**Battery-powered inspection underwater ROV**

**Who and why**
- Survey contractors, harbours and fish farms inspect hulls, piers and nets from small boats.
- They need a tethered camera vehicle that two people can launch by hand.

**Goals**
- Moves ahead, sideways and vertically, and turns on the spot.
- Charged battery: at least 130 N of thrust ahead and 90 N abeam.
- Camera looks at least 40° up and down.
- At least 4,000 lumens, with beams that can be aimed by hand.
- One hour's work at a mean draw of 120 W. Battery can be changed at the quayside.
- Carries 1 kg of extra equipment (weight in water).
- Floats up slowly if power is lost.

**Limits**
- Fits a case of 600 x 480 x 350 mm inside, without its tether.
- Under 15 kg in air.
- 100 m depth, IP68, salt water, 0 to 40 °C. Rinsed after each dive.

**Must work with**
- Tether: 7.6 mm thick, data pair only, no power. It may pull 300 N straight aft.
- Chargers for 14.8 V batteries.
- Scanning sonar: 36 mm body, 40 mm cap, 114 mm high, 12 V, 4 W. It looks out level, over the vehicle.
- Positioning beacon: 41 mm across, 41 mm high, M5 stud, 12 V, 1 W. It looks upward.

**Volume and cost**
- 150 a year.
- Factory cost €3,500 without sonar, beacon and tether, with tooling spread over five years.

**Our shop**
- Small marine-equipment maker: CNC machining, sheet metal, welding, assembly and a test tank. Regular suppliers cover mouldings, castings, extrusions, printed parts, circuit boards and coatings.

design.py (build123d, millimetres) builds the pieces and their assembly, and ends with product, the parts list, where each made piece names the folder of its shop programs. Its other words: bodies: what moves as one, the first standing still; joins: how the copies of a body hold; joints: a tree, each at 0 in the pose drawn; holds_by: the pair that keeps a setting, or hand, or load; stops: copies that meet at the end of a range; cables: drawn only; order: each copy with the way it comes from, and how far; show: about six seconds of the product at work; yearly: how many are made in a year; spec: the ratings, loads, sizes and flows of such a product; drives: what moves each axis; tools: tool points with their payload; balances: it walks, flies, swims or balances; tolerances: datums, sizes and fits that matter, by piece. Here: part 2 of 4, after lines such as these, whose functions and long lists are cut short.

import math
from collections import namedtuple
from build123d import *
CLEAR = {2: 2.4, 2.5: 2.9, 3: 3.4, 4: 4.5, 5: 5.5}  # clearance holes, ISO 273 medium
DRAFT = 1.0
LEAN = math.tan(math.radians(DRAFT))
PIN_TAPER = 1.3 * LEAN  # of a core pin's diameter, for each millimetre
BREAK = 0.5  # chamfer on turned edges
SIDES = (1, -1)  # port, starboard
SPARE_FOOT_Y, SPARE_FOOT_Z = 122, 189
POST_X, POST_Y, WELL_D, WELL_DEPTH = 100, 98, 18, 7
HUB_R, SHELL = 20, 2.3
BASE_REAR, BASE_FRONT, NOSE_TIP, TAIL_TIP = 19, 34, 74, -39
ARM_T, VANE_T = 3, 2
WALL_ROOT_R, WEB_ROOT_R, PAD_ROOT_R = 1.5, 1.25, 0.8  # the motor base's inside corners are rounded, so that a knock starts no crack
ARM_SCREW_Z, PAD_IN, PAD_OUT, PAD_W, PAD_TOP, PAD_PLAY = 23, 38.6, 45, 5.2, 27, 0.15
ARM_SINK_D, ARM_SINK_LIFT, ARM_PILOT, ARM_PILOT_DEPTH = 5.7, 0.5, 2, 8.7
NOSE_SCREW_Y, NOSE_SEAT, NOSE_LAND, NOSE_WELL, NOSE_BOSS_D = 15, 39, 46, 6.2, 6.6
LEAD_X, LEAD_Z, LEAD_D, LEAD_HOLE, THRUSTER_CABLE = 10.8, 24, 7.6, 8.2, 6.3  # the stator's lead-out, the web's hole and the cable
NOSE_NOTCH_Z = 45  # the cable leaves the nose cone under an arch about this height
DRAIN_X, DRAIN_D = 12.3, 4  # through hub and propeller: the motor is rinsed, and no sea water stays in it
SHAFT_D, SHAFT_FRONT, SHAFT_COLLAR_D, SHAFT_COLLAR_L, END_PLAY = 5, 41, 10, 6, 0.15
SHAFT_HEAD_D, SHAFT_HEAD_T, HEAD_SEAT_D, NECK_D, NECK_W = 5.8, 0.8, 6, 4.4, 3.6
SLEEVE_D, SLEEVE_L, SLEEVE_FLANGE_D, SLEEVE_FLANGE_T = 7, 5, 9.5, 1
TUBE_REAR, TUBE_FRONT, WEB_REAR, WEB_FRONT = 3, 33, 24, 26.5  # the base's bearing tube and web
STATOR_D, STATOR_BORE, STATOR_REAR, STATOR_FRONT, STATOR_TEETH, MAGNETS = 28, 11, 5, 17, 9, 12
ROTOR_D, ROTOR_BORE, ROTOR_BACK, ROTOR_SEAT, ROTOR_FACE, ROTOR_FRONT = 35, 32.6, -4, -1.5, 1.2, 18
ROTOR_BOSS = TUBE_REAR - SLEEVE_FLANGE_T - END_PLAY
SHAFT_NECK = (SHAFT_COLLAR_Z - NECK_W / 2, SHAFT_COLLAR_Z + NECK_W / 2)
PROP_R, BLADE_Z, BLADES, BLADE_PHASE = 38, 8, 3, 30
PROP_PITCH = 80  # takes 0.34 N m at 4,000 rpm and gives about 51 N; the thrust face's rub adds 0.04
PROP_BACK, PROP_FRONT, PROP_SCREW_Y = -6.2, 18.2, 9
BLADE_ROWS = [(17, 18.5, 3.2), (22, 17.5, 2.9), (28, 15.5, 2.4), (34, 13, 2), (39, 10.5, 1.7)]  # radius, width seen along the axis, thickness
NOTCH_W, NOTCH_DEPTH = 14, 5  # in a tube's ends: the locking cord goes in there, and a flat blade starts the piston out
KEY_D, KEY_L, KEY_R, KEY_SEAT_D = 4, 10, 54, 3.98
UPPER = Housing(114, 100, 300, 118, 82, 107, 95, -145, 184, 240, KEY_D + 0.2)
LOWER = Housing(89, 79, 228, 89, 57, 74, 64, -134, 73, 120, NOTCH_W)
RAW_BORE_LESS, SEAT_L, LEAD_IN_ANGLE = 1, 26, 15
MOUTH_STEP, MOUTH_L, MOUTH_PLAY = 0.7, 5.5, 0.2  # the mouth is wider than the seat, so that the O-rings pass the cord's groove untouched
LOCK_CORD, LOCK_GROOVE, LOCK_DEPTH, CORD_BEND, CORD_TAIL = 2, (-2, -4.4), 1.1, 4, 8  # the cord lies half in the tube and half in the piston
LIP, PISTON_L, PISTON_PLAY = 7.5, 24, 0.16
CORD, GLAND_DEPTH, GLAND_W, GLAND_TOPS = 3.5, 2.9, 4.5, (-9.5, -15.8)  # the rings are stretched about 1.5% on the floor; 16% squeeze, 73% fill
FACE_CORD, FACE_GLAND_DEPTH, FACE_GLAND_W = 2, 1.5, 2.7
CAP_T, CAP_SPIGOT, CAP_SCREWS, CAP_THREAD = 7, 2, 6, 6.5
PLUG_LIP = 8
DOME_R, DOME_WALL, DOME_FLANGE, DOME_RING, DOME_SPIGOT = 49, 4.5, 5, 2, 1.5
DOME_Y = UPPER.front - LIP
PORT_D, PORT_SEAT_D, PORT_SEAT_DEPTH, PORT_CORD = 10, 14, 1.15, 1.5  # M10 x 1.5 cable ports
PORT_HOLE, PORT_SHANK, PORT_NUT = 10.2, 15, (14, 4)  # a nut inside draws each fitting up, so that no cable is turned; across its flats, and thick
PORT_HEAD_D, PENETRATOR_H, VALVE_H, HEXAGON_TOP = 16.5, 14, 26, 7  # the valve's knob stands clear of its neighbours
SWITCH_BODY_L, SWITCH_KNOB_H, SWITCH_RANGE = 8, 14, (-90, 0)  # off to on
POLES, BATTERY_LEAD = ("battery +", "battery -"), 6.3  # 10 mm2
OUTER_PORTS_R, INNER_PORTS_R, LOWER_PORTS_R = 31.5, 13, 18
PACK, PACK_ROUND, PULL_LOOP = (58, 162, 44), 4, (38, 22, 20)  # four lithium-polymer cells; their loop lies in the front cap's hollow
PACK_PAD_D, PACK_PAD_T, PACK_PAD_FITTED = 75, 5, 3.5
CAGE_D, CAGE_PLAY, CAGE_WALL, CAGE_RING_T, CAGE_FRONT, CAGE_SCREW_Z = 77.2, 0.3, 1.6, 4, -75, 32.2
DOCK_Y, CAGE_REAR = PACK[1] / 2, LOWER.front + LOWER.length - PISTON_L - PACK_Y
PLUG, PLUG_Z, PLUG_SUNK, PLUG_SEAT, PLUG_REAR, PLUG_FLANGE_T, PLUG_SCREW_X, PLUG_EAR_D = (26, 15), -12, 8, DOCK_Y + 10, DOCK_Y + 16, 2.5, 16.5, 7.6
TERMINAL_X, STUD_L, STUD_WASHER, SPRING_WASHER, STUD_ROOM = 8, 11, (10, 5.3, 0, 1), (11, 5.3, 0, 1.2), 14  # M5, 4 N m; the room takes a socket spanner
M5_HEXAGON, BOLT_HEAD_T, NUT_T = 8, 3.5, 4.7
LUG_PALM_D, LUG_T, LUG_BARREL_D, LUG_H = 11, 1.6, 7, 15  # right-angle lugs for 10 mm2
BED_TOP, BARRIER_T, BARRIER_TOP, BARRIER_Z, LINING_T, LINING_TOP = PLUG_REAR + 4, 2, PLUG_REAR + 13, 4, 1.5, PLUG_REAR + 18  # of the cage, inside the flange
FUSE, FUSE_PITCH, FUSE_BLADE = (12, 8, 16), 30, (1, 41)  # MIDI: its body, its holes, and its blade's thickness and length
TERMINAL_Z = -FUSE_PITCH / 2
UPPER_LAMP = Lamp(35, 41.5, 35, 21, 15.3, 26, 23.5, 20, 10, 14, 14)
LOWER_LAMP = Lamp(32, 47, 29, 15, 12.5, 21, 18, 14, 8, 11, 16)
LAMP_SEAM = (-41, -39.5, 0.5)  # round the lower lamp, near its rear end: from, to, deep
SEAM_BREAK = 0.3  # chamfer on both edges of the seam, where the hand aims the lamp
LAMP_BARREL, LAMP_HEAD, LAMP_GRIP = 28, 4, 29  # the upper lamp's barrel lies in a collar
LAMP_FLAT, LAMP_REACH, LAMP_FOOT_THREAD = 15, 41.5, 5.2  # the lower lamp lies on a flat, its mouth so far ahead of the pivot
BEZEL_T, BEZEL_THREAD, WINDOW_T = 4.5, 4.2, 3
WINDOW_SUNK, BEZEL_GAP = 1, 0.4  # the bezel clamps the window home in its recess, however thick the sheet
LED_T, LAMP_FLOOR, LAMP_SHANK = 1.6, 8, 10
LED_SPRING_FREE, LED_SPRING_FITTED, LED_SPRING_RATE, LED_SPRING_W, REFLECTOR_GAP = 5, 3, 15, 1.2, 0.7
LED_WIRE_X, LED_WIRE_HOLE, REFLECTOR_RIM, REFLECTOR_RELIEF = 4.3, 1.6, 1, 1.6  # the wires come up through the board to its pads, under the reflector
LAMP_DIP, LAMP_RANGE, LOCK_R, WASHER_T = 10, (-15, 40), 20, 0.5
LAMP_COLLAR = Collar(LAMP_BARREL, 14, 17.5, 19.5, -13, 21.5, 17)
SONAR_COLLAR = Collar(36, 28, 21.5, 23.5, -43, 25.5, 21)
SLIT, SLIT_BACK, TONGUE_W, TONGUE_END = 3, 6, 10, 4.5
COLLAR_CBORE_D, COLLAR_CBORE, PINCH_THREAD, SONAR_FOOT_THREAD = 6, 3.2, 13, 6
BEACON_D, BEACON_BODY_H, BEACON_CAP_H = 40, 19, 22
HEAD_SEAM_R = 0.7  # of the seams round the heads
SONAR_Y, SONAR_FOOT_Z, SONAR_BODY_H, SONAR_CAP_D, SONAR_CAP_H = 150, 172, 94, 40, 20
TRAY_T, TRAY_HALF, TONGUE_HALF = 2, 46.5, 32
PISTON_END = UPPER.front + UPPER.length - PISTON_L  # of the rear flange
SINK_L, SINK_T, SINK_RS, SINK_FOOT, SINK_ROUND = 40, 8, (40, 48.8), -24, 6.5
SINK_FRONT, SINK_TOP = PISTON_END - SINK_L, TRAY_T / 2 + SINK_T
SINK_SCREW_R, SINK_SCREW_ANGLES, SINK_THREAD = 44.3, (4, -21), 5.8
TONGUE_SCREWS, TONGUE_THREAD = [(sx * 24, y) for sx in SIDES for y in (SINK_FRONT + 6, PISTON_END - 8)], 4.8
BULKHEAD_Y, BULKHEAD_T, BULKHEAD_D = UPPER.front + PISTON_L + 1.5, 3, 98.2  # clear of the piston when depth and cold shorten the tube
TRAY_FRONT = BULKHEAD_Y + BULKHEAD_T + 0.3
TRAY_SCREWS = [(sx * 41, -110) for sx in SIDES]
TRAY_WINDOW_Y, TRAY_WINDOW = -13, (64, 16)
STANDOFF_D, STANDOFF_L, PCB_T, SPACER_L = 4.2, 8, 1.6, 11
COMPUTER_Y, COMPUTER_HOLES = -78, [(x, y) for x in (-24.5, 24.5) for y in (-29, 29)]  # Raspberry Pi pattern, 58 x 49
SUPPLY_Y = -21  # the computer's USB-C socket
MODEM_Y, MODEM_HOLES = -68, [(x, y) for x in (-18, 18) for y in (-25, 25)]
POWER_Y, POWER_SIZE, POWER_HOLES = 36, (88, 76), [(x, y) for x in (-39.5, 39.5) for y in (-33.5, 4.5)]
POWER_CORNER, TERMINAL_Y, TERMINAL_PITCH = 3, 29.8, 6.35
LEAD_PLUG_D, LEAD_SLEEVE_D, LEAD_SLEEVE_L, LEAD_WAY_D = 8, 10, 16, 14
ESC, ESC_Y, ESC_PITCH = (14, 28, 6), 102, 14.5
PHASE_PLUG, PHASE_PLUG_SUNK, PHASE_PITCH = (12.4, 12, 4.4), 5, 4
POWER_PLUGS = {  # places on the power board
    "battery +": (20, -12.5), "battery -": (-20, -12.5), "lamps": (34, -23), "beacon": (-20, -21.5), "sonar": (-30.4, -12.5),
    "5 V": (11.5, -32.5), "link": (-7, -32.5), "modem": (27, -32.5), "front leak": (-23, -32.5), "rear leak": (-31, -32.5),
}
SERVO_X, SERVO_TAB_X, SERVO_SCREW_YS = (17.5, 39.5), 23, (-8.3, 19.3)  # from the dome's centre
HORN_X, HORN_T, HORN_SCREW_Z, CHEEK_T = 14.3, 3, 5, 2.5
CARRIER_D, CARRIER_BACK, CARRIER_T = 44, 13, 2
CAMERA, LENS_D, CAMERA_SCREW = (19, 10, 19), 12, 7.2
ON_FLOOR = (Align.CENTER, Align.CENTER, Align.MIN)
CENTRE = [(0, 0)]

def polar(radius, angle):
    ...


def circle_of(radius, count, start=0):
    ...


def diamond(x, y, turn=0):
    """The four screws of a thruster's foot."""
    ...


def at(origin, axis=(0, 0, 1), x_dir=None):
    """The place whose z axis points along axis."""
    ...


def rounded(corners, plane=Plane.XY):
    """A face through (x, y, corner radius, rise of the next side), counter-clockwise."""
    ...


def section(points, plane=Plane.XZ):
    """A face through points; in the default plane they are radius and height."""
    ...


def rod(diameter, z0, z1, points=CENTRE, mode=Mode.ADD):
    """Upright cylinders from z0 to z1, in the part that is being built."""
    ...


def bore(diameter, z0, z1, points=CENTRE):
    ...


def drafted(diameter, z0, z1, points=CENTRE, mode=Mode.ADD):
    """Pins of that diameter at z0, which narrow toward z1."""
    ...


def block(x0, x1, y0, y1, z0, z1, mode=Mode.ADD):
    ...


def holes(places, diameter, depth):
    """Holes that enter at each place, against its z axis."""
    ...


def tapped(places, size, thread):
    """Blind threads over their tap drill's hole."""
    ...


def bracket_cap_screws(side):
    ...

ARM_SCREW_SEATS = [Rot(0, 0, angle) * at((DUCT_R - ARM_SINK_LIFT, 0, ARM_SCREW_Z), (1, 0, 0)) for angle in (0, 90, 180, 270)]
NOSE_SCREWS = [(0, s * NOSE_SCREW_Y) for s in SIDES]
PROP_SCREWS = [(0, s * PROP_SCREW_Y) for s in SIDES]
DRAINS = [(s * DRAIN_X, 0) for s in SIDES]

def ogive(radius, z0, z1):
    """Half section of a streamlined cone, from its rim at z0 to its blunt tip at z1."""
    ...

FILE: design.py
def motor_base_moulding():
    """Hub with the bearing tube, on four arms. A diaphragm gate shuts the tube's rear end until it is reamed."""
    inner, seat = HUB_R - SHELL, STATOR_BORE - 0.04
    radius = lambda edge: math.hypot((edge @ 0.5).X, (edge @ 0.5).Y)
    aside = lambda edge: min(abs((edge @ 0.5).X), abs((edge @ 0.5).Y))
    roots = lambda edges, r, width: [edge for edge in edges if abs((edge % 0.5).Z) > 0.9 and abs(radius(edge) - r) < 0.3 and width / 4 < aside(edge) < width / 2]
    with BuildPart() as arm:
        with BuildSketch(Plane.XY.offset(BASE_REAR)):
            with Locations(((inner + 1 + PAD_IN + 1) / 2, 0)):
                Rectangle(PAD_IN - inner, ARM_T)
        extrude(amount=BASE_FRONT - BASE_REAR - 1, taper=DRAFT * 2)
        extrude(section([(HUB_R - 0.2, BASE_FRONT - 1), (PAD_IN + 1, PAD_TOP - 1), (PAD_IN + 1, BASE_FRONT)]), ARM_T, both=True, mode=Mode.SUBTRACT)
        with BuildSketch(Plane.XY.offset(BASE_REAR)):
            with Locations(((PAD_IN + PAD_OUT) / 2, 0)):
                Rectangle(PAD_OUT - PAD_IN, PAD_W)
        extrude(amount=PAD_TOP - BASE_REAR, taper=DRAFT / 2)
        fillet(roots(arm.edges(), PAD_IN, ARM_T), PAD_ROOT_R)
    with BuildPart() as base:
        revolve(section([
            (0, TUBE_REAR), (seat / 2 - 0.55, TUBE_REAR), (seat / 2 - 0.14, TUBE_REAR + 0.4), (seat / 2, STATOR_FRONT), (6.3, STATOR_FRONT), (6.4, WEB_REAR),
            (inner - 0.1, WEB_REAR), (inner, BASE_REAR), (HUB_R + 0.2, BASE_REAR), (HUB_R, BASE_FRONT), (inner, BASE_FRONT), (inner - 0.1, WEB_FRONT),
            (5.8, WEB_FRONT), (5.7, TUBE_FRONT), (SLEEVE_D / 2 - 0.2, TUBE_FRONT), (SLEEVE_D / 2 - 0.5, TUBE_REAR + SHELL), (0, TUBE_REAR + SHELL)]), Axis.Z)
        with BuildSketch(Plane.XY.offset(WEB_FRONT)):  # the nose screws' bosses join the wall over their whole width
            with Locations(*NOSE_SCREWS):
                Circle(NOSE_BOSS_D / 2)
            with PolarLocations(NOSE_SCREW_Y, 2, 90):
                Rectangle(inner + SHELL / 2 - NOSE_SCREW_Y, NOSE_BOSS_D, align=(Align.MIN, Align.CENTER))
        extrude(amount=BASE_FRONT - WEB_FRONT, taper=DRAFT)
        fillet(roots(base.edges(), inner, NOSE_BOSS_D), WALL_ROOT_R)
        fillet(base.edges().filter_by_position(Axis.Z, WEB_REAR - 0.01, WEB_FRONT + 0.01).filter_by(Plane.XY), WEB_ROOT_R)
        with PolarLocations(0, 4):
            add(arm.part)
        fillet(roots(base.edges(), HUB_R, ARM_T), WALL_ROOT_R)
        drafted(2.4, BASE_FRONT, WEB_FRONT - 1, NOSE_SCREWS, Mode.SUBTRACT)
        bore(LEAD_HOLE, WEB_REAR - WEB_ROOT_R, WEB_FRONT + WEB_ROOT_R, [(LEAD_X, 0)])
    return base.part


def make_motor_base():
    with BuildPart() as base:
        add(motor_base_moulding())
        bore(SLEEVE_D, TUBE_REAR, TUBE_FRONT)  # reamed through, so that both sleeves lie in line
        holes(ARM_SCREW_SEATS, ARM_PILOT, ARM_PILOT_DEPTH)
    return base.part


def make_nose_cone():
    with BuildPart() as room:
        revolve(ogive(HUB_R - SHELL, BASE_FRONT, NOSE_TIP - SHELL), Axis.Z)
        with Locations(*[(x, y, BASE_FRONT) for x, y in NOSE_SCREWS]):  # walls of the screw wells
            Cone(NOSE_WELL / 2 + 1.7, NOSE_WELL / 2 + 1.7 + 40 * LEAN, 40, align=ON_FLOOR, mode=Mode.SUBTRACT)
    with BuildPart() as nose:
        revolve(ogive(HUB_R, BASE_FRONT, NOSE_TIP), Axis.Z)
        add(room.part, mode=Mode.SUBTRACT)
        drafted(NOSE_WELL + (NOSE_TIP - NOSE_SEAT) * PIN_TAPER, NOSE_TIP, NOSE_SEAT, NOSE_SCREWS, Mode.SUBTRACT)
        with BuildSketch(Plane.XY.offset(NOSE_LAND)):  # the wells open outward, so that no feather edge is left
            with Locations(*[(0, s * (NOSE_SCREW_Y + NOSE_WELL)) for s in SIDES]):
                Rectangle(NOSE_WELL - 1.2, 2 * NOSE_WELL)
        extrude(amount=NOSE_TIP - NOSE_LAND, taper=-DRAFT, mode=Mode.SUBTRACT)
        drafted(3.3, BASE_FRONT, NOSE_SEAT, NOSE_SCREWS, Mode.SUBTRACT)
        half = THRUSTER_CABLE / 2 + 0.3
        notch = [(-half - 0.2, BASE_FRONT, 0, 0), (half + 0.2, BASE_FRONT, 0, 0), (half, NOSE_NOTCH_Z, 0, half), (-half, NOSE_NOTCH_Z, 0, 0)]
        extrude(rounded(notch, Plane.YZ.offset(LEAD_X)), HUB_R, mode=Mode.SUBTRACT)
    return nose.part


def blade_rise(radius, hand):
    """Slope of the blade's chord at that radius."""
    return hand * PROP_PITCH / (2 * math.pi * radius)


def blade_section(radius, width, thick, hand):
    """An oval on that slope; its edges are its widest points seen along the axis."""
    point = lambda u, v: (radius, u * width / 2, BLADE_Z + u * width / 2 * blade_rise(radius, hand) + v * thick / 2)
    return Face(Wire([Edge.make_bezier(point(-1, 0), point(-1, bulge), point(1, bulge), point(1, 0)) for bulge in (4 / 3, -4 / 3)]))


def propeller(hand):
    """Three blades on a cup that slips over the rotor; hand is 1 for right, -1 for left."""
    seat = ROTOR_D / 2 + 0.1
    with BuildPart() as blade:
        loft([blade_section(*row, hand) for row in BLADE_ROWS])
        Cylinder(PROP_R, 4 * PROP_FRONT, rotation=(0, 0, 180), mode=Mode.INTERSECT)
    with BuildPart() as screw:
        revolve(section([(0, PROP_BACK), (HUB_R - 0.2, PROP_BACK), (HUB_R, BLADE_Z), (HUB_R - 0.15, PROP_FRONT), (0, PROP_FRONT)]), Axis.Z)
        with PolarLocations(0, BLADES, BLADE_PHASE):
            add(blade.part)
        cup = [(0, ROTOR_BACK, 0, 0), (seat, ROTOR_BACK, 0.7, 0), (seat + (PROP_FRONT - ROTOR_BACK) * LEAN * 0.6, PROP_FRONT, 0, 0), (0, PROP_FRONT, 0, 0)]
        revolve(rounded(cup, Plane.XZ), Axis.Z, mode=Mode.SUBTRACT)
        bore(CLEAR[3], PROP_BACK, ROTOR_BACK, PROP_SCREWS)
        bore(DRAIN_D, PROP_BACK, ROTOR_BACK, DRAINS)
    return screw.part


def make_right_propeller():
    return propeller(1)


def make_left_propeller():
    return propeller(-1)


def make_rotor_hub():
    """Carries the shaft, the magnet ring and the propeller; its boss bears on the rear sleeve."""
    spigot = ROTOR_BORE / 2 - 0.03
    with BuildPart() as hub:
        revolve(section([(0, ROTOR_BACK), (ROTOR_D / 2 - BREAK, ROTOR_BACK), (ROTOR_D / 2, ROTOR_BACK + BREAK), (ROTOR_D / 2, ROTOR_SEAT), (spigot, ROTOR_SEAT), (spigot, ROTOR_FACE - BREAK),
                         (spigot - BREAK, ROTOR_FACE), (SLEEVE_FLANGE_D / 2, ROTOR_FACE), (SLEEVE_FLANGE_D / 2, ROTOR_BOSS), (0, ROTOR_BOSS)]), Axis.Z)
        bore(SHAFT_D, ROTOR_BACK, ROTOR_BOSS)
        bore(HEAD_SEAT_D, ROTOR_BACK, ROTOR_BACK + SHAFT_HEAD_T)
        bore(3, ROTOR_BACK, ROTOR_FACE, PROP_SCREWS)
        bore(DRAIN_D, ROTOR_BACK, ROTOR_FACE, DRAINS)
    return hub.part


def make_shaft():
    """0.03 tight in the hub, 0.08 free in the sleeves. Going astern, its head holds the hub and its neck the collar's set screw."""
    tight, free, head, neck, shoulder = SHAFT_D / 2 + 0.015, SHAFT_D / 2 - 0.025, SHAFT_HEAD_D / 2, NECK_D / 2, ROTOR_BACK + SHAFT_HEAD_T
    with BuildPart() as shaft:
        revolve(section([(0, ROTOR_BACK), (head - 0.2, ROTOR_BACK), (head, ROTOR_BACK + 0.2), (head, shoulder), (tight, shoulder), (tight, ROTOR_BOSS - 0.5), (free, ROTOR_BOSS - 0.2),
                         (free, SHAFT_NECK[0]), (neck, SHAFT_NECK[0]), (neck, SHAFT_NECK[1]), (free, SHAFT_NECK[1]), (free, SHAFT_FRONT - 0.4), (free - 0.4, SHAFT_FRONT), (0, SHAFT_FRONT)]), Axis.Z)
    return shaft.part


def make_stator():
    """Nine wound teeth, sealed in epoxy. The cable leaves the lead-out along the axis, and is threaded through the base's web before its penetrator is potted on."""
    with BuildPart() as stator:
        with BuildSketch(Plane.XY.offset(STATOR_REAR)):
            Circle(STATOR_D / 2)
            with PolarLocations(STATOR_D / 2, STATOR_TEETH, 180 / STATOR_TEETH):
                Rectangle(12, 1.6, mode=Mode.SUBTRACT)
        extrude(amount=STATOR_FRONT - STATOR_REAR)
        with BuildSketch(Plane.XY.offset(STATOR_REAR - 1.5)):
            with PolarLocations(10.2, STATOR_TEETH):
                Rectangle(5, 4)
        extrude(amount=STATOR_FRONT - STATOR_REAR + 3)
        rod(LEAD_D, STATOR_FRONT + 1, LEAD_Z, [(LEAD_X, 0)])
        bore(STATOR_BORE, STATOR_REAR, STATOR_FRONT)
    return stator.part


def make_magnet_ring():
    with BuildPart() as ring:
        rod(ROTOR_D, ROTOR_SEAT, ROTOR_FRONT)
        bore(ROTOR_BORE, ROTOR_SEAT, ROTOR_FRONT)
        with BuildSketch(Plane.XY.offset(STATOR_REAR - 0.5)):
            with PolarLocations(STATOR_D / 2 + 0.4, MAGNETS):
                Rectangle(2.2, 6, align=(Align.MIN, Align.CENTER))
        extrude(amount=STATOR_FRONT - STATOR_REAR + 1)
    return ring.part


def make_sleeve():
    """Flanged plastic bearing; the flange stands on z = 0."""
    with BuildPart() as sleeve:
        rod(SLEEVE_FLANGE_D, 0, SLEEVE_FLANGE_T)
        rod(SLEEVE_D + 0.08, -SLEEVE_L, 0)
        chamfer(sleeve.edges().sort_by(Axis.Z)[0], 0.3)
        bore(SHAFT_D + 0.03, -SLEEVE_L, SLEEVE_FLANGE_T)
    return sleeve.part


def make_shaft_collar():
    """DIN 705 set collar."""
    with BuildPart() as collar:
        rod(SHAFT_COLLAR_D, -SHAFT_COLLAR_L / 2, SHAFT_COLLAR_L / 2)
        bore(SHAFT_D, -SHAFT_COLLAR_L / 2, SHAFT_COLLAR_L / 2)
        holes([at((SHAFT_COLLAR_D / 2, 0, 0), (1, 0, 0))], 3, SHAFT_COLLAR_D / 2)
    return collar.part


# ================================================================ pressure housings
UPPER_PORTS = dict(zip(
    ["thruster 3", "thruster 5", "valve", "thruster 6", "thruster 4", "thruster 2", "battery -", "depth", "battery +", "thruster 1", "tether", "beacon", "sonar", "lamps"],
    circle_of(OUTER_PORTS_R, 10, 18) + circle_of(INNER_PORTS_R, 4, 45)))  # (x, z) from the tube's axis
TERMINALS, FUSE_STUD = [(sx * TERMINAL_X, TERMINAL_Z) for sx in SIDES], (TERMINAL_X, TERMINAL_Z + FUSE_PITCH)  # the plug's plus and minus; the fuse's far end
LUG_STUDS = (FUSE_STUD, TERMINALS[1])  # each lead's gland lies in line with its lug's barrel, an eighth of a turn from its stud
LOWER_PORTS = dict(zip([*POLES, "valve", "switch"], circle_of(LOWER_PORTS_R, 4, math.degrees(math.atan2(FUSE_STUD[1], FUSE_STUD[0])) + 45)))
LUG_REACH = math.dist(FUSE_STUD, LOWER_PORTS[POLES[0]])
BRACKET_THREADS = [place for side in SIDES for place in bracket_cap_screws(side)]
SINK_SCREWS = [(sx * x, z) for sx in SIDES for x, z in (polar(SINK_SCREW_R, angle) for angle in SINK_SCREW_ANGLES)]  # (x, z)
CAGE_SCREWS = [(0, s * CAGE_SCREW_Z) for s in SIDES]
KEY_PLACE = polar(KEY_R, 180 - UPPER.cord_angle)


def cap_screws(housing):
    return circle_of(housing.screw_circle / 2, CAP_SCREWS, 30)


def on_cap(places):
    """At a rear end the y axis points down."""
    return [(x, -z) for x, z in places]


def tube_section(housing):
    """At each end: the mouth with the cord's groove, a lead-in, and the seals' seat, which is bored H7."""
    outer, seat, raw = housing.tube_d / 2, housing.bore / 2, (housing.bore - RAW_BORE_LESS) / 2
    mouth, (near, far) = seat + MOUTH_STEP, (-z for z in LOCK_GROOVE)
    end = [(raw, SEAT_L + 1), (seat, SEAT_L), (seat, MOUTH_L + MOUTH_STEP / math.tan(math.radians(LEAD_IN_ANGLE))), (mouth, MOUTH_L),
           (mouth, far), (mouth + LOCK_DEPTH, far), (mouth + LOCK_DEPTH, near), (mouth, near), (mouth, BREAK), (mouth + BREAK, 0), (outer - BREAK, 0), (outer, BREAK)]
    return end + [(r, housing.length - z) for r, z in reversed(end)]


def tube_notches(housing, side):
    """The notches in both ends of a tube, on its +x side (1) or its -x side (-1), as seen from outside."""
    width = NOTCH_W if side > 0 else housing.far_notch
    with BuildSketch(Plane.YZ) as notches:
        with Locations((0, -NOTCH_DEPTH / 2), (0, housing.length + NOTCH_DEPTH / 2)):
            RectangleRounded(width, 3 * NOTCH_DEPTH, 3.5 if width == NOTCH_W else 2)
    return notches.sketch


def pressure_tube(housing):
    with BuildPart() as tube:
        revolve(section(tube_section(housing)), Axis.Z)
        for side in SIDES:
            extrude(tube_notches(housing, side), housing.tube_d, (side, 0, 0), mode=Mode.SUBTRACT)
    return tube.part


def lock_cord(housing):
    """Bought: pushed in at the notch and once round, and drawn out by its tail."""
    radius = housing.bore / 2 + MOUTH_STEP - MOUTH_PLAY / 4
    start = math.degrees(math.asin(CORD_BEND / (radius + CORD_BEND)))
    with BuildPart() as cord:
        with BuildLine():
            turn = CenterArc((0, 0), radius, start, 360 - 2 * start)
            bend = JernArc(turn @ 0, -(turn % 0), CORD_BEND, 90 - start)
            tail = Line(bend @ 1, (housing.tube_d / 2 + CORD_TAIL, 0))
        with BuildSketch(Plane.YZ.offset((tail @ 1).X)):
            Circle(LOCK_CORD / 2)
        sweep()
    return cord.part


def collar_r(housing):
    """Of the piston's collar, which lies in the tube's mouth."""
    return housing.bore / 2 + MOUTH_STEP - MOUTH_PLAY / 2


def piston_section(housing, lip):
    """The tube's end is z = 0. Below it lie the collar with the cord's groove and two O-ring glands, above it the lip."""
    rim, collar, piston, floor, inner = housing.rim_d / 2, collar_r(housing), (housing.bore - PISTON_PLAY) / 2, housing.bore / 2 - GLAND_DEPTH, housing.flange_bore / 2
    near, far = LOCK_GROOVE
    groove = [(collar, near), (collar - LOCK_DEPTH, near), (collar - LOCK_DEPTH, far), (collar, far), (collar, 0.2 - MOUTH_L), (piston, -MOUTH_L - BREAK)]
    glands = [point for top in GLAND_TOPS for point in ((piston, top), (floor, top), (floor, top - GLAND_W), (piston, top - GLAND_W))]
    return [(rim - BREAK, lip), (rim, lip - BREAK), (rim, 0), (collar, 0), *groove, *glands, (piston, 2 - PISTON_L), (piston - 0.7, -PISTON_L), (inner + BREAK, -PISTON_L), (inner, BREAK - PISTON_L)]


DOME_SPIGOT_R = DOME_R - DOME_WALL - 0.2


def flange_section(housing, spigot=0):
    """The front flange has a spigot that centres the dome."""
    inner, top = housing.flange_bore / 2, LIP + spigot
    centring = [(DOME_SPIGOT_R - BREAK, top), (DOME_SPIGOT_R, top - BREAK), (DOME_SPIGOT_R, LIP)] if spigot else []
    return piston_section(housing, LIP) + [(inner, top - BREAK), (inner + BREAK, top), *centring]


def seal_flange(housing, spigot=0):
    with BuildPart() as flange:
        revolve(section(flange_section(housing, spigot)), Axis.Z)
        with BuildSketch(Plane.XY.offset(LIP)):
            Circle((housing.seal_circle + FACE_GLAND_W) / 2)
            Circle((housing.seal_circle - FACE_GLAND_W) / 2, mode=Mode.SUBTRACT)
        extrude(amount=-FACE_GLAND_DEPTH, mode=Mode.SUBTRACT)
    return flange.part


def piston_end_seats(places):
    return [at((x, y, -PISTON_L), (0, 0, -1)) for x, y in on_cap(places)]


def make_dome_flange():
    with BuildPart() as flange:
        add(seal_flange(UPPER, DOME_SPIGOT))
        bore(3, 0, LIP, cap_screws(UPPER))
    return flange.part


def make_upper_flange():
    """The rear one: it carries the heat sink, and with it the tray."""
    with BuildPart() as flange:
        add(seal_flange(UPPER))
        bore(3, 0, LIP, cap_screws(UPPER))
        bore(KEY_SEAT_D, 0, LIP, [KEY_PLACE])
        tapped(piston_end_seats(SINK_SCREWS), 3, SINK_THREAD)
    return flange.part


def make_battery_flange():
    with BuildPart() as flange:
        add(seal_flange(LOWER))
        tapped([at((x, y, LIP)) for x, y in cap_screws(LOWER)] + piston_end_seats(CAGE_SCREWS), 3, CAP_THREAD)
    return flange.part


def make_battery_plug():
    """The battery tube's plain front end. With the valve open and the cord drawn, it is started by the two notches, and then pulled by its lip."""
    with BuildPart() as plug:
        revolve(section([(0, PLUG_LIP)] + piston_section(LOWER, PLUG_LIP) + [(LOWER.flange_bore / 2, 0), (0, 0)]), Axis.Z)
    return plug.part


def spigot_r(housing):
    return housing.flange_bore / 2 - 0.1

def rear_cap(housing, ports):
    """Lies on the flange's face at z = 0, centred by a spigot."""
    rim, spigot = housing.rim_d / 2, spigot_r(housing)
    with BuildPart() as cap:
        revolve(section([(0, -CAP_SPIGOT), (spigot - BREAK, -CAP_SPIGOT), (spigot, BREAK - CAP_SPIGOT), (spigot, 0), (rim, 0), (rim, CAP_T - BREAK), (rim - BREAK, CAP_T), (0, CAP_T)]), Axis.Z)
        bore(CLEAR[3], 0, CAP_T, cap_screws(housing))
        bore(PORT_HOLE, -CAP_SPIGOT, CAP_T, on_cap(ports.values()))
        bore(PORT_SEAT_D, CAP_T - PORT_SEAT_DEPTH, CAP_T, on_cap(ports.values()))
    return cap.part


def make_upper_tube():
    return pressure_tube(UPPER)


def make_battery_tube():
    return pressure_tube(LOWER)


def make_upper_cap():
    """The brackets' threads lie outside the face seal."""
    with BuildPart() as cap:
        add(rear_cap(UPPER, UPPER_PORTS))
        bore(4, 0, CAP_T, on_cap(BRACKET_THREADS))
    return cap.part


def make_battery_cap():
    return rear_cap(LOWER, LOWER_PORTS)


def make_dome():
    """A hemisphere about the camera's pivot."""
    with BuildPart() as dome:
        with BuildSketch(Plane.XZ) as profile:
            Circle(DOME_R)
            Trapezoid(UPPER.rim_d, DOME_FLANGE, 90 - DRAFT, align=(Align.CENTER, Align.MIN))
            fillet(profile.vertices().sort_by_distance((DOME_R, DOME_FLANGE, 0))[0], 0.8)
            Circle(DOME_R - DOME_WALL, mode=Mode.SUBTRACT)
            Rectangle(UPPER.rim_d, UPPER.rim_d, align=Align.MIN, mode=Mode.INTERSECT)
        revolve(axis=Axis.Z)
        bore(CLEAR[3], 0, DOME_FLANGE, cap_screws(UPPER))
    return dome.part


def make_dome_ring():
    """Spreads the screws' load over the acrylic."""
    with BuildPart() as ring:
        rod(UPPER.rim_d, 0, DOME_RING)
        bore(2 * DOME_R + 1.2, 0, DOME_RING)
        bore(CLEAR[3], 0, DOME_RING, cap_screws(UPPER))
    return ring.part


def hexagon(across, z0, z1):
    """A hexagonal prism, in the part that is being built."""
    with BuildSketch(Plane.XY.offset(z0)) as sketch:
        RegularPolygon(across / 2, 6, major_radius=False)
    extrude(sketch.sketch, z1 - z0)


def port_fitting(height, lead_d=0, shank=PORT_SHANK):
    """A bought M10 fitting: flange, 14 mm hexagon and cup."""
    with BuildPart() as fitting:
        rod(PORT_D, -shank, 0)
        rod(PORT_HEAD_D, 0, 2)
        hexagon(14, 2, HEXAGON_TOP)
        if height > HEXAGON_TOP:
            rod(12, HEXAGON_TOP, height)
        if lead_d:
            bore(lead_d, -shank, height)
    return fitting.part


def make_port_nut():
    with BuildPart() as nut:
        hexagon(PORT_NUT[0], 0, PORT_NUT[1])
        bore(PORT_D, 0, PORT_NUT[1])
    return nut.part


def make_relief_valve():
    with BuildPart() as valve:
        add(port_fitting(VALVE_H))
        rod(14, PENETRATOR_H + 1, VALVE_H)
        chamfer(valve.edges().sort_by(Axis.Z)[-1], 1)
    return valve.part


def make_main_switch():
    with BuildPart() as switch:
        add(port_fitting(HEXAGON_TOP))
        rod(8, -PORT_SHANK - SWITCH_BODY_L, -PORT_SHANK)
        bore(6.1, 0, HEXAGON_TOP)
    return switch.part


def make_switch_knob():
    with BuildPart() as knob:
        rod(6, 0, HEXAGON_TOP + 1)
        rod(PORT_HEAD_D, HEXAGON_TOP + 0.1, HEXAGON_TOP + 4)
        block(-2.5, 2.5, -7.5, 7.5, HEXAGON_TOP + 4, HEXAGON_TOP + SWITCH_KNOB_H)
    return knob.part


def along_y(y):
    """The plane at y that looks aft; its x is the vehicle's, its y points down."""
    return Plane(origin=(0, y, 0), x_dir=(1, 0, 0), z_dir=(0, 1, 0))


def facing_aft(y, places):
    """Seats at y for places (x, z)."""
    return [at((x, y, z), (0, 1, 0)) for x, z in places]


PLUG_SCREWS = [(sx * PLUG_SCREW_X, TERMINAL_Z) for sx in SIDES]
LUG_SEATS = [at((x, y, z), (0, 1, 0), (LOWER_PORTS[pole][0] - x, 0, LOWER_PORTS[pole][1] - z)) for pole, (x, z), y in zip(POLES, LUG_STUDS, (PLUG_REAR + FUSE_BLADE[0], PLUG_REAR))]
BOLT_SEAT = PLUG_REAR - STUD_WASHER[3]  # of the fuse stud's head


def make_battery():
    """The pack slides home on to the plug in its cage, and is drawn out by its loop: no lead passes it."""
    width, reach, height = PULL_LOOP
    with BuildPart() as pack:
        Box(*PACK)
        fillet(pack.edges().filter_by(Axis.Y), PACK_ROUND)
        with Locations((0, DOCK_Y, PLUG_Z)):
            Box(PLUG[0] + 0.4, 2 * PLUG_SUNK, PLUG[1] + 0.4, mode=Mode.SUBTRACT)
        with BuildSketch():
            with Locations((0, -DOCK_Y)):
                RectangleRounded(width, 2 * reach, 10)
                RectangleRounded(width - 2.4, 2 * reach - 2.4, 8.8, mode=Mode.SUBTRACT)
        extrude(amount=height / 2, both=True)
    return pack.part


def make_battery_connector():
    """Its tapered nose finds the pack's socket. Its M5 studs stand on brass shoulders, with a barrier between them."""
    low, high = PLUG_Z - PLUG[1] / 2, PLUG_Z + PLUG[1] / 2
    with BuildPart() as plug:
        block(-PLUG[0] / 2, PLUG[0] / 2, DOCK_Y - PLUG_SUNK, PLUG_REAR, low, high)
        chamfer(plug.edges().group_by(Axis.Y)[0], 1.5)
        with BuildSketch(along_y(PLUG_SEAT)):
            with Locations((0, -TERMINAL_Z)):
                SlotCenterToCenter(2 * PLUG_SCREW_X, PLUG_EAR_D)
        extrude(amount=PLUG_FLANGE_T)
        holes(facing_aft(PLUG_SEAT + PLUG_FLANGE_T, PLUG_SCREWS), CLEAR[3], PLUG_FLANGE_T)
        block(-BARRIER_T / 2, BARRIER_T / 2, PLUG_REAR, BARRIER_TOP, low, high)
        with Locations(*facing_aft(PLUG_REAR, TERMINALS)):
            Cylinder(2.5, STUD_L, align=ON_FLOOR)
    return plug.part


def make_main_fuse():
    """From the plug's plus stud to a stud of its own, which takes the plus lead. Each nut clamps metal alone."""
    (width, thick, body), (blade, length) = FUSE, FUSE_BLADE
    with BuildPart() as fuse:
        for y, reach in ((blade, length / 2), (thick, body / 2)):
            block(TERMINAL_X - width / 2, TERMINAL_X + width / 2, PLUG_REAR, PLUG_REAR + y, -reach, reach)
        holes(facing_aft(PLUG_REAR + blade, [TERMINALS[0], FUSE_STUD]), CLEAR[5], blade)
    return fuse.part


def lug_palm(grow=0):
    """About its stud, with the barrel on x."""
    with BuildSketch() as palm:
        Circle(LUG_PALM_D / 2 + grow)
        with Locations((LUG_REACH / 2, 0)):
            SlotCenterToCenter(LUG_REACH, LUG_BARREL_D + 2 * grow)
    return palm.sketch


def make_lug():
    """Bought, and crimped on its lead. The bend under the barrel is drawn square"""
    with BuildPart() as lug:
        extrude(lug_palm(), LUG_T)
        rod(LUG_BARREL_D, 0, LUG_H, [(LUG_REACH, 0)])
        bore(5.3, 0, LUG_T)
        bore(4.5, LUG_H - 10, LUG_H, [(LUG_REACH, 0)])
    return lug.part


def make_pack_cage():
    """Guides the pack, and is screwed to the rear flange, whose bore it lines. Its pockets keep the fuse's stud and both lugs from turning, and its walls part plus from minus."""
    width, height, corner = PACK[0] + 2 * CAGE_PLAY, PACK[2] + 2 * CAGE_PLAY, PACK_ROUND + CAGE_PLAY
    middle, bed_r, wall = (CAGE_FRONT + DOCK_Y) / 2, LOWER.flange_bore / 2 - CAGE_PLAY, BARRIER_T / 2
    windows = [(CAGE_FRONT + CAGE_RING_T + 8, middle - 8), (middle + CAGE_RING_T + 8, DOCK_Y - 8)]
    with BuildPart() as cage:
        with BuildSketch(along_y(CAGE_FRONT)):
            RectangleRounded(width + 2 * CAGE_WALL, height + 2 * CAGE_WALL, corner + CAGE_WALL)
        extrude(amount=DOCK_Y - CAGE_FRONT)
        with BuildSketch(*map(along_y, (CAGE_FRONT, middle, DOCK_Y))):
            Circle(CAGE_D / 2)
        extrude(amount=CAGE_RING_T)
        with BuildSketch(along_y(CAGE_FRONT)):
            RectangleRounded(width, height, corner)
        extrude(amount=DOCK_Y - CAGE_FRONT, mode=Mode.SUBTRACT)
        chamfer(cage.faces().sort_by(Axis.Y)[0].inner_wires()[0].edges(), 1.5)
        for y0, y1 in windows:  # the cells' heat goes through them to the tube
            block(-width / 2 + 10, width / 2 - 10, y0, y1, -CAGE_D, CAGE_D, Mode.SUBTRACT)
            block(-CAGE_D, CAGE_D, y0, y1, -height / 2 + 10, height / 2 - 10, Mode.SUBTRACT)
        with Locations(*facing_aft(DOCK_Y, CAGE_SCREWS)):
            Cylinder(5, CAGE_REAR - DOCK_Y, align=ON_FLOOR)
        with Locations(*facing_aft(DOCK_Y, CENTRE)):
            Cylinder(bed_r, LINING_TOP - DOCK_Y, align=ON_FLOOR)
        chamfer(cage.faces().sort_by(Axis.Y)[-1].edges(), BREAK)
        holes(facing_aft(LINING_TOP, CENTRE), 2 * (bed_r - LINING_T), LINING_TOP - BED_TOP)
        block(-wall, wall, BED_TOP, BARRIER_TOP, 1 - bed_r, BARRIER_Z + wall)
        block(1 - bed_r, wall, BED_TOP, BARRIER_TOP, BARRIER_Z - wall, BARRIER_Z + wall)
        with Locations((0, DOCK_Y, PLUG_Z)):
            Box(PLUG[0] + 2 * CAGE_PLAY, 2 * (LINING_TOP - DOCK_Y), PLUG[1] + 2 * CAGE_PLAY, mode=Mode.SUBTRACT)
        with BuildSketch(along_y(PLUG_SEAT)):
            with Locations((0, -TERMINAL_Z)):
                SlotCenterToCenter(2 * PLUG_SCREW_X, PLUG_EAR_D + 2 * CAGE_PLAY)
        extrude(amount=BED_TOP - PLUG_SEAT, mode=Mode.SUBTRACT)
        holes(facing_aft(PLUG_SEAT, PLUG_SCREWS), 2.3, PLUG_SEAT - DOCK_Y - 2)  # blind, so that no tip can meet the pack
        floor, reach = BOLT_SEAT - CAGE_PLAY, FUSE_BLADE[1] / 2 + CAGE_PLAY
        block(TERMINAL_X - STUD_ROOM / 2, TERMINAL_X + STUD_ROOM / 2, floor, BED_TOP, -reach, reach, Mode.SUBTRACT)
        holes(facing_aft(BED_TOP, LUG_STUDS), STUD_ROOM - 2 * CAGE_PLAY, BED_TOP - floor)
        for seat in LUG_SEATS:
            extrude(seat * Pos(0, 0, floor - seat.position.Y) * lug_palm(CAGE_PLAY), BED_TOP - floor, (0, 1, 0), mode=Mode.SUBTRACT)
        with BuildSketch(along_y(floor)):
            with Locations(*on_cap([FUSE_STUD])):
                RegularPolygon((M5_HEXAGON + CAGE_PLAY) / 2, 6, major_radius=False)
        extrude(amount=-BOLT_HEAD_T, mode=Mode.SUBTRACT)
        holes(facing_aft(CAGE_REAR, CAGE_SCREWS), CLEAR[3], CAGE_REAR - DOCK_Y)
        holes(facing_aft(DOCK_Y, CAGE_SCREWS), 7, DOCK_Y - CAGE_FRONT)  # for the driver
    return cage.part


def make_pack_pad():
    """Stuck on the front cap's piston, it keeps the pack on its plug."""
    return ring(PACK_PAD_D, LOWER.flange_bore, 0, PACK_PAD_T)


# ================================================================ electronics
STANDOFFS_UP = [(x, y + COMPUTER_Y) for x, y in COMPUTER_HOLES] + [(x, y + POWER_Y) for x, y in POWER_HOLES]
STANDOFFS_DOWN = [(x, y + MODEM_Y) for x, y in MODEM_HOLES]
BATTERY_WAYS = [(POWER_PLUGS[pole][0], POWER_PLUGS[pole][1] + POWER_Y) for pole in POLES]


def make_tray():
    """Its tongue is screwed under the heat sink."""
    shoulder, end = SINK_FRONT - 5, PISTON_END - 2
    right = [(TRAY_HALF, TRAY_FRONT, 1), (TRAY_HALF, shoulder, 3), (TONGUE_HALF, shoulder, 3), (TONGUE_HALF, end, 3)]
    with BuildPart() as tray:
        with BuildSketch():
            add(rounded([(x, y, r, 0) for x, y, r in right] + [(-x, y, r, 0) for x, y, r in reversed(right)]))
            with Locations((0, TRAY_WINDOW_Y)):
                RectangleRounded(*TRAY_WINDOW, 5, mode=Mode.SUBTRACT)
        extrude(amount=TRAY_T / 2, both=True)
        for diameter, points in ((LEAD_WAY_D, BATTERY_WAYS), (STANDOFF_D, STANDOFFS_UP + STANDOFFS_DOWN), (CLEAR[3], TRAY_SCREWS + TONGUE_SCREWS)):
            bore(diameter, -TRAY_T, TRAY_T, points)
    return tray.part


TONGUE_SEATS = [at((x, TRAY_T / 2, PISTON_END - y), (0, -1, 0)) for x, y in TONGUE_SCREWS]


def heat_sink_outline():
    """A bridge across the tube, about its axis; y is up."""
    inner, outer = SINK_RS
    with BuildSketch() as sketch:
        Circle(inner)
        with Locations((0, TRAY_T / 2)):
            Rectangle(2 * outer, outer, align=(Align.CENTER, Align.MIN), mode=Mode.SUBTRACT)
        fillet(sketch.vertices().group_by(Axis.Y)[-1], SINK_ROUND)
    with BuildSketch() as bridge:
        Circle(outer)
        with Locations((0, SINK_FOOT)):
            Rectangle(2 * outer, SINK_TOP - SINK_FOOT, align=(Align.CENTER, Align.MIN), mode=Mode.INTERSECT)
        add(sketch.sketch, mode=Mode.SUBTRACT)
    return bridge.sketch


def make_heat_sink():
    """The controllers lie on it, and its end z = 0 on the rear flange, with thermal paste: about 0.7 K/W from them to the sea."""
    with BuildPart() as sink:
        extrude(heat_sink_outline(), SINK_L)
        bore(CLEAR[3], 0, SINK_L, SINK_SCREWS)
        tapped(TONGUE_SEATS, 3, TONGUE_THREAD)
    return sink.part


def make_lead_plug():
    """Bought: a bullet plug in its socket, which is soldered through the power board; the board's underside is z = 0."""
    with BuildPart() as plug:
        rod(LEAD_PLUG_D - 0.1, 0, PCB_T + 1)
        rod(LEAD_SLEEVE_D, -LEAD_SLEEVE_L, 0)
    return plug.part


def make_power_board():
    with BuildPart() as board:
        with BuildSketch():
            RectangleRounded(*POWER_SIZE, POWER_CORNER)
        extrude(amount=PCB_T)
        bore(2.7, 0, PCB_T, POWER_HOLES)
        bore(LEAD_PLUG_D, 0, PCB_T, [POWER_PLUGS[pole] for pole in POLES])
    return board.part


def bought_board(x, y, mounting, parts):
    """A bought circuit board over x and y, with its larger parts as (x0, x1, y0, y1, height)."""
    with BuildPart() as board:
        block(*x, *y, 0, PCB_T)
        fillet(board.edges().filter_by(Axis.Z), 3)
        for *plan, height in parts:
            block(*plan, *((PCB_T, PCB_T + height) if height > 0 else (height, 0)))
        bore(2.7, 0, PCB_T, mounting)
    return board.part


def make_computer():
    return bought_board((-28, 28), (-32.5, 52.5), COMPUTER_HOLES, [
        (-27, -22, -25.5, 25.5, 2.5), (-8, 7, -10, 5, 2.4), (-7, 3, 9, 23, 1.2), (-11, 11, -31, -27, 5.5),  # header, processor, memory, camera socket
        (10, 26, 34, 54, 13.5), (-7, 7, 37, 54, 15.5), (-25, -11, 37, 54, 15.5), (21, 28, SUPPLY_Y - 4.5, SUPPLY_Y + 4.5, 3.2)])  # Ethernet, USB, USB, supply


def make_autopilot():
    return bought_board((-28, 28), (-32.5, 32.5), COMPUTER_HOLES, [
        (-27, -22, -25.5, 25.5, 2.5 - SPACER_L), (-20, 20, 22, 30, 12), (8, 19, -31, -24, 8), (-4, 0, -4, 0, 1), (4, 7, -8, -5, 1), (-12, -6, 4, 10, 1.2)])  # header, outputs, servo socket, sensors


def make_tether_board():
    return bought_board((-22.5, 22.5), (-29, 29), MODEM_HOLES, [(-14, 14, -20, 2, 7), (-14, 1, 9, 29, 13.5), (3, 14, 20, 29, 10)])  # modem, Ethernet, terminals


def make_speed_controller():
    """With the socket for a thruster's three phases in its rear end."""
    with BuildPart() as controller:
        Box(*ESC, align=ON_FLOOR)
        fillet(controller.edges().filter_by(Axis.Y).group_by(Axis.Z)[-1], 1.5)
        with Locations((0, ESC[1] / 2, ESC[2] / 2)):
            Box(PHASE_PLUG[0], 2 * PHASE_PLUG_SUNK, PHASE_PLUG[2], mode=Mode.SUBTRACT)
    return controller.part


def make_phase_plug():
    """Its nose is y = 0. It is soldered on after its penetrator has been put through the cap, before the tray is there."""
    with BuildPart() as plug:
        Box(PHASE_PLUG[0] + 0.04, PHASE_PLUG[1], PHASE_PLUG[2] + 0.04, align=(Align.CENTER, Align.MIN, Align.CENTER))
    return plug.part


BULKHEAD_FACE = BULKHEAD_Y - DOME_Y
CAMERA_WAY, SERVO_WAY, CAMERA_WAY_D = (-4, 13), (34, 5), 12  # (x, z) of the cable holes


def make_bulkhead():
    """About the dome's centre: steadies the tray in the tube and carries the servo on an arm."""
    back, arm = BULKHEAD_FACE + BULKHEAD_T, (SERVO_TAB_X, SERVO_TAB_X + 4.5)
    with BuildPart() as bulkhead:
        with Locations(at((0, BULKHEAD_FACE, 0), (0, 1, 0))):
            Cylinder(BULKHEAD_D / 2, BULKHEAD_T, align=ON_FLOOR)
        chamfer(bulkhead.edges().filter_by(GeomType.CIRCLE), 0.8)
        extrude(rounded([(-11.5, -9, 3, 0), (BULKHEAD_FACE, -16, 0, 0), (BULKHEAD_FACE, 16, 0, 0), (-11.5, 9, 3, 0)], Plane.YZ.offset(arm[0])), arm[1] - arm[0])
        block(*arm, -6.3, 17.3, -6.3, 6.3, Mode.SUBTRACT)
        holes([at((SERVO_TAB_X, y, 0), (-1, 0, 0)) for y in SERVO_SCREW_YS], 1.7, 5)
        for x, y in TRAY_SCREWS:
            block(x - 4.5, x + 4.5, back, y - DOME_Y + 4.5, -10, -TRAY_T / 2)
            bore(2.3, -10, 0, [(x, y - DOME_Y)])
        holes([at((CAMERA_WAY[0], back, CAMERA_WAY[1]), (0, 1, 0))], CAMERA_WAY_D, BULKHEAD_T)
        holes([at((SERVO_WAY[0], back, SERVO_WAY[1]), (0, 1, 0))], 7, BULKHEAD_T)
    return bulkhead.part


HORN_SEATS = [at((HORN_X - CHEEK_T, 0, s * HORN_SCREW_Z), (-1, 0, 0)) for s in SIDES]
CAMERA_SEATS = [at((s * CAMERA_SCREW, -CARRIER_BACK - CARRIER_T, s * CAMERA_SCREW), (0, -1, 0)) for s in SIDES]
FORWARD = at((0, -CARRIER_BACK, 0), (0, -1, 0))


def make_camera_carrier():
    """A round shield for the camera, and a cheek that is screwed to the servo's horn."""
    with BuildPart() as carrier:
        with Locations(FORWARD):
            Cylinder(CARRIER_D / 2, CARRIER_T, align=ON_FLOOR)
        fillet(carrier.edges().filter_by(GeomType.CIRCLE).sort_by(Axis.Y)[0], 1.2)
        extrude(rounded([(-CARRIER_BACK, -13, 0, 0), (5, -8, 4, 0), (5, 8, 4, 0), (-CARRIER_BACK, 13, 0, 0)], Plane.YZ.offset(HORN_X - CHEEK_T)), CHEEK_T)
        holes([FORWARD * Pos(0, 0, CARRIER_T)], LENS_D + 0.6, CARRIER_T)
        holes(CAMERA_SEATS, CLEAR[2], CARRIER_T)
        holes(HORN_SEATS, CLEAR[2], CHEEK_T)
    return carrier.part


def make_camera():
    with BuildPart() as camera:
        block(-CAMERA[0] / 2, CAMERA[0] / 2, -CARRIER_BACK, CAMERA[1] - CARRIER_BACK, -CAMERA[2] / 2, CAMERA[2] / 2)
        with Locations(FORWARD):
            Cylinder(LENS_D / 2, 6, align=ON_FLOOR)
        holes([FORWARD * Pos(0, 0, 6)], LENS_D - 3, 1)
        holes(CAMERA_SEATS, 2, CARRIER_T + 5)
    return camera.part


def make_servo():
    with BuildPart() as servo:
        block(*SERVO_X, -6, 17, -6, 6)
        block(SERVO_TAB_X - 2, SERVO_TAB_X, SERVO_SCREW_YS[0] - 2.4, SERVO_SCREW_YS[1] + 2.4, -6, 6)
        holes([at((SERVO_TAB_X, y, 0), (1, 0, 0)) for y in SERVO_SCREW_YS], CLEAR[2], 2)
        holes([at((SERVO_X[0], 0, 0), (-1, 0, 0))], 4.9, 6)
    return servo.part


def make_servo_horn():
    with BuildPart() as horn:
        with BuildSketch(Plane.YZ.offset(HORN_X)):
            SlotCenterToCenter(2 * HORN_SCREW_Z, 6.5, rotation=90)
        extrude(amount=HORN_T)
        with Locations(at((HORN_X, 0, 0), (1, 0, 0))):
            Cylinder(2.4, SERVO_X[0] + 5.9 - HORN_X, align=ON_FLOOR)
        holes(HORN_SEATS, 2, CHEEK_T + HORN_T)
    return horn.part


def make_leak_probe():
    with BuildPart() as probe:
        Box(12, 5, 3, align=ON_FLOOR)
    return probe.part


# ================================================================ lamps and heads
LAMP_GLAND_W, LAMP_GLAND_DEPTH, BEZEL_CLEAR, REFLECTOR_THROAT = 2, 1.15, 2.2, 8  # 23% squeeze, 77% fill
WINDOW_PLAY, WINDOW_LEAD_IN = 0.1, 0.3
LAMP_FLAT_HOLES = [at((LAMP_FLAT, 0, z - LAMP_REACH), (1, 0, 0)) for z in (0, LOCK_R)]


def bezel_screws(lamp):
    return circle_of(lamp.screw_r, 4, 45)


def reflector_shoulder(lamp):
    """Where the spring bears, from the LED's board."""
    return lamp.led_seat - LED_T - WINDOW_SUNK - LED_SPRING_FITTED


def reflector_height(lamp):
    return reflector_shoulder(lamp) + LED_SPRING_FITTED - REFLECTOR_GAP


def lamp_section(lamp, outside):
    """`outside` runs from the mouth to the rear end. The LED's board lies on the step in the bore, so that the heat goes to the water."""
    recess, mouth, room, rear = lamp.window_d / 2 + WINDOW_PLAY, lamp.led_d / 2 + 0.1, lamp.driver_bore / 2, -lamp.length
    return [(mouth, -WINDOW_SUNK), (recess, -WINDOW_SUNK), (recess, -WINDOW_LEAD_IN), (recess + WINDOW_LEAD_IN, 0), *outside, (PORT_SEAT_D / 2, rear), (PORT_SEAT_D / 2, rear + PORT_SEAT_DEPTH),
            (PORT_D / 2, rear + PORT_SEAT_DEPTH), (PORT_D / 2, rear + LAMP_FLOOR), (room, rear + LAMP_FLOOR), (room, -lamp.led_seat), (mouth, -lamp.led_seat)]


def upper_lamp_section():
    rim, barrel, rear = UPPER_LAMP.d / 2, LAMP_BARREL / 2 - 0.02, -UPPER_LAMP.length
    return lamp_section(UPPER_LAMP, [(rim, 0), (rim, -LAMP_HEAD), (barrel, -LAMP_HEAD), (barrel, rear + 1), (barrel - 1, rear)])


def lower_lamp_section():
    rim, rear, (far, near, deep) = LOWER_LAMP.d / 2, -LOWER_LAMP.length, LAMP_SEAM
    seam = [(rim, near + SEAM_BREAK), (rim - SEAM_BREAK, near), (rim - deep, near), (rim - deep, far), (rim - SEAM_BREAK, far), (rim, far - SEAM_BREAK)]
    return lamp_section(LOWER_LAMP, [(rim - 1, 0), (rim, -1), *seam, (rim, rear + 1), (rim - 1, rear)])


def lamp_body(lamp, outline):
    with BuildPart() as body:
        revolve(section(outline), Axis.Z)
        with BuildSketch(Plane.XY.offset(-WINDOW_SUNK)):
            Circle((lamp.seal_d + LAMP_GLAND_W) / 2)
            Circle((lamp.seal_d - LAMP_GLAND_W) / 2, mode=Mode.SUBTRACT)
        extrude(amount=-LAMP_GLAND_DEPTH, mode=Mode.SUBTRACT)
    return body.part


def make_upper_lamp_body():
    with BuildPart() as body:
        add(lamp_body(UPPER_LAMP, upper_lamp_section()))
        bore(2, -LAMP_HEAD, 0, bezel_screws(UPPER_LAMP))
    return body.part


def make_lower_lamp_body():
    """A plain barrel, screwed to the side plate on its flat; the blind holes stay 2 mm clear of the dry room."""
    rim, rear = LOWER_LAMP.d / 2, -LOWER_LAMP.length
    with BuildPart() as body:
        add(lamp_body(LOWER_LAMP, lower_lamp_section()))
        block(LAMP_FLAT, rim, -rim, rim, rear, 0, Mode.SUBTRACT)
        tapped([at((x, y, 0)) for x, y in bezel_screws(LOWER_LAMP)], 2, BEZEL_THREAD)
        tapped(LAMP_FLAT_HOLES, 3, LAMP_FOOT_THREAD)
    return body.part


def bezel(lamp):
    """Centred on the window, which its lip holds down on the body; the gland's depth alone sets the O-ring's squeeze."""
    rim, pocket, opening, lip = lamp.bezel_d / 2, lamp.window_d / 2 + WINDOW_PLAY, lamp.opening / 2, WINDOW_T - WINDOW_SUNK
    with BuildPart() as frame:
        revolve(section([(pocket, BEZEL_GAP + WINDOW_LEAD_IN), (pocket + WINDOW_LEAD_IN, BEZEL_GAP), (rim, BEZEL_GAP), (rim, BEZEL_T - 0.3), (rim - 0.3, BEZEL_T), (opening + 1, BEZEL_T),
                         (opening, BEZEL_T - 1), (opening, lip), (pocket, lip)]), Axis.Z)
        bore(BEZEL_CLEAR, 0, BEZEL_T, bezel_screws(lamp))
    return frame.part


def reflector(lamp):
    """Passes the spring's force to the LED's board by the bare rim alone, and stands clear of the pads, their wires and the window."""
    rim, throat, shoulder, top = lamp.led_d / 2, REFLECTOR_THROAT / 2, reflector_shoulder(lamp), reflector_height(lamp)
    foot, nose = rim - REFLECTOR_RIM, rim - LED_SPRING_W - 0.1
    with BuildPart() as cone:
        revolve(section([(foot, REFLECTOR_RELIEF), (foot, 0), (rim, 0), (rim, shoulder), (nose, shoulder), (nose, top), (nose - 0.6, top), (throat, REFLECTOR_RELIEF + 0.6), (throat, REFLECTOR_RELIEF)]), Axis.Z)
    return cone.part


def led_spring(lamp):
    """Bought: a wave spring with flat ends, under the window."""
    return ring(lamp.led_d, lamp.led_d - 2 * LED_SPRING_W, -LED_SPRING_FITTED, 0)


def make_upper_bezel():
    return bezel(UPPER_LAMP)


def make_lower_bezel():
    return bezel(LOWER_LAMP)


def make_upper_window():
    return ring(UPPER_LAMP.window_d, 0, 0, WINDOW_T)


def make_lower_window():
    return ring(LOWER_LAMP.window_d, 0, 0, WINDOW_T)


def make_upper_reflector():
    return reflector(UPPER_LAMP)


def make_lower_reflector():
    return reflector(LOWER_LAMP)


def led_board(lamp):
    """Bought: a solder pad lies beside each of the two wire holes."""
    with BuildPart() as led:
        rod(lamp.led_d, 0, LED_T)
        bore(LED_WIRE_HOLE, 0, LED_T, [(s * LED_WIRE_X, 0) for s in SIDES])
        block(-2.5, 2.5, -2.5, 2.5, LED_T, LED_T + 0.7)
        with Locations((0, 0, LED_T + 0.7)):
            Sphere(2.2, arc_size1=0, align=ON_FLOOR)
    return led.part


def driver_ends(lamp):
    """Where the LED's driver lies in the body."""
    return -lamp.led_seat - 4 - lamp.driver_l, -lamp.led_seat - 4


def tangent(radius, point, side):
    """Where a line from point touches the circle about the origin."""
    return polar(radius, math.degrees(math.atan2(point[1], point[0]) + side * math.acos(radius / math.hypot(*point))))


def pinch_seat(collar):
    return at((collar.standoff - COLLAR_CBORE, collar.screw_y, 0), (1, 0, 0))


def collar_outline(collar):
    """A ring on a flat foot, with an ear for the pinch screw."""
    ear, heel = (collar.standoff - 17.5, collar.ear), (collar.standoff - 5, collar.heel)
    with BuildSketch() as sketch:
        Circle(collar.ring_r)
        add(rounded([(*tangent(collar.ring_r, heel, -1), 0, 0), (*heel, 0, 0), (collar.standoff, heel[1], 1, 0), (collar.standoff, collar.ear, 1, 0), (*ear, 3, 0), (*tangent(collar.ring_r, ear, 1), 0, 0)]))
    return sketch.sketch


def slit_collar(collar):
    """The foot's face looks along x. The pinch screw is drawn tight before the foot is screwed on."""
    slit, half = collar.standoff - SLIT_BACK, collar.width / 2
    with BuildPart() as clamp:
        extrude(collar_outline(collar), half, both=True)
        bore(collar.bore, -half, half)
        block(slit - SLIT, slit, 0, collar.ear, -half, half, Mode.SUBTRACT)
        holes([pinch_seat(collar) * Pos(0, 0, COLLAR_CBORE)], COLLAR_CBORE_D, COLLAR_CBORE)
        holes([pinch_seat(collar)], CLEAR[3], SLIT_BACK - COLLAR_CBORE)
        tapped([pinch_seat(collar)], 3, PINCH_THREAD)
    return clamp.part


LAMP_FOOT_HOLES = [at((LAMP_COLLAR.standoff, 0, z), (1, 0, 0)) for z in (0, LOCK_R)]
SONAR_FOOT_HOLES = [at((SONAR_COLLAR.standoff, y, z), (1, 0, 0)) for y, z in diamond(SPARE_FOOT_Y - SONAR_Y, 0)]
TONGUE_T = LAMP_COLLAR.standoff - LAMP_BARREL / 2 - 0.3


def make_lamp_collar():
    """A tongue along the lamp takes the second screw."""
    with BuildPart() as collar:
        add(slit_collar(LAMP_COLLAR))
        block(LAMP_COLLAR.standoff - TONGUE_T, LAMP_COLLAR.standoff, -TONGUE_W / 2, TONGUE_W / 2, LAMP_COLLAR.width / 2, LOCK_R + TONGUE_END)
        holes(LAMP_FOOT_HOLES, 3, TONGUE_T + 1)
    return collar.part


def make_sonar_collar():
    with BuildPart() as collar:
        add(slit_collar(SONAR_COLLAR))
        tapped(SONAR_FOOT_HOLES, 3, SONAR_FOOT_THREAD)
    return collar.part


def make_beacon_body():
    """Stands on the float; its stud takes the place of one float screw, and its cable unplugs so that it can be turned."""
    with BuildPart() as body:
        rod(BEACON_D, 0, BEACON_BODY_H)
        chamfer(body.edges().filter_by(GeomType.CIRCLE), 1)
        with Locations((0, 0, 10)):
            Torus(BEACON_D / 2, 1, mode=Mode.SUBTRACT)
        rod(WELL_D - 2, -WELL_DEPTH, 0)
        rod(5, -WELL_DEPTH - 12, 0)
    return body.part


def head_cap(diameter, height, edge, seam, brim=0):
    """The polyurethane cap over an acoustic head's transducer, with a seam round its foot."""
    with BuildPart() as cap:
        rod(diameter, 0, height)
        fillet(cap.edges().sort_by(Axis.Z)[-1], edge)
        if brim:
            rod(diameter + 2, 0, brim)
        with Locations((0, 0, seam)):
            Torus(diameter / 2, HEAD_SEAM_R, mode=Mode.SUBTRACT)
    return cap.part


def make_sonar_body():
    with BuildPart() as body:
        rod(SONAR_COLLAR.bore - 0.04, 0, SONAR_BODY_H)
        chamfer(body.edges().sort_by(Axis.Z)[0], 1)
        rod(SONAR_CAP_D - 1, SONAR_BODY_H - 7, SONAR_BODY_H)
        with Locations((0, 0, SONAR_BODY_H - 9)):
            Torus(SONAR_COLLAR.bore / 2, HEAD_SEAM_R, mode=Mode.SUBTRACT)
    return body.part

# ================================================================ standard parts
def hex_socket(across, top, depth):
    with BuildSketch(Plane.XY.offset(top)) as sketch:
        RegularPolygon(across / 2, 6, major_radius=False)
    extrude(sketch.sketch, -depth, mode=Mode.SUBTRACT)


def shank(d, length):
    tip = 0.12 * d
    return [(0, -length), (d / 2 - tip, -length), (d / 2, tip - length)]


def cap_screw(d, length):
    """ISO 4762."""
    head, key = {2: (3.8, 1.5), 2.5: (4.5, 2), 3: (5.5, 2.5), 4: (7, 3)}[d]
    with BuildPart() as screw:
        revolve(section(shank(d, length) + [(d / 2, 0), (head / 2, 0), (head / 2, 0.9 * d), (head / 2 - 0.08 * d, d), (0, d)]), Axis.Z)
        hex_socket(key, d, 0.55 * d)
    return screw.part
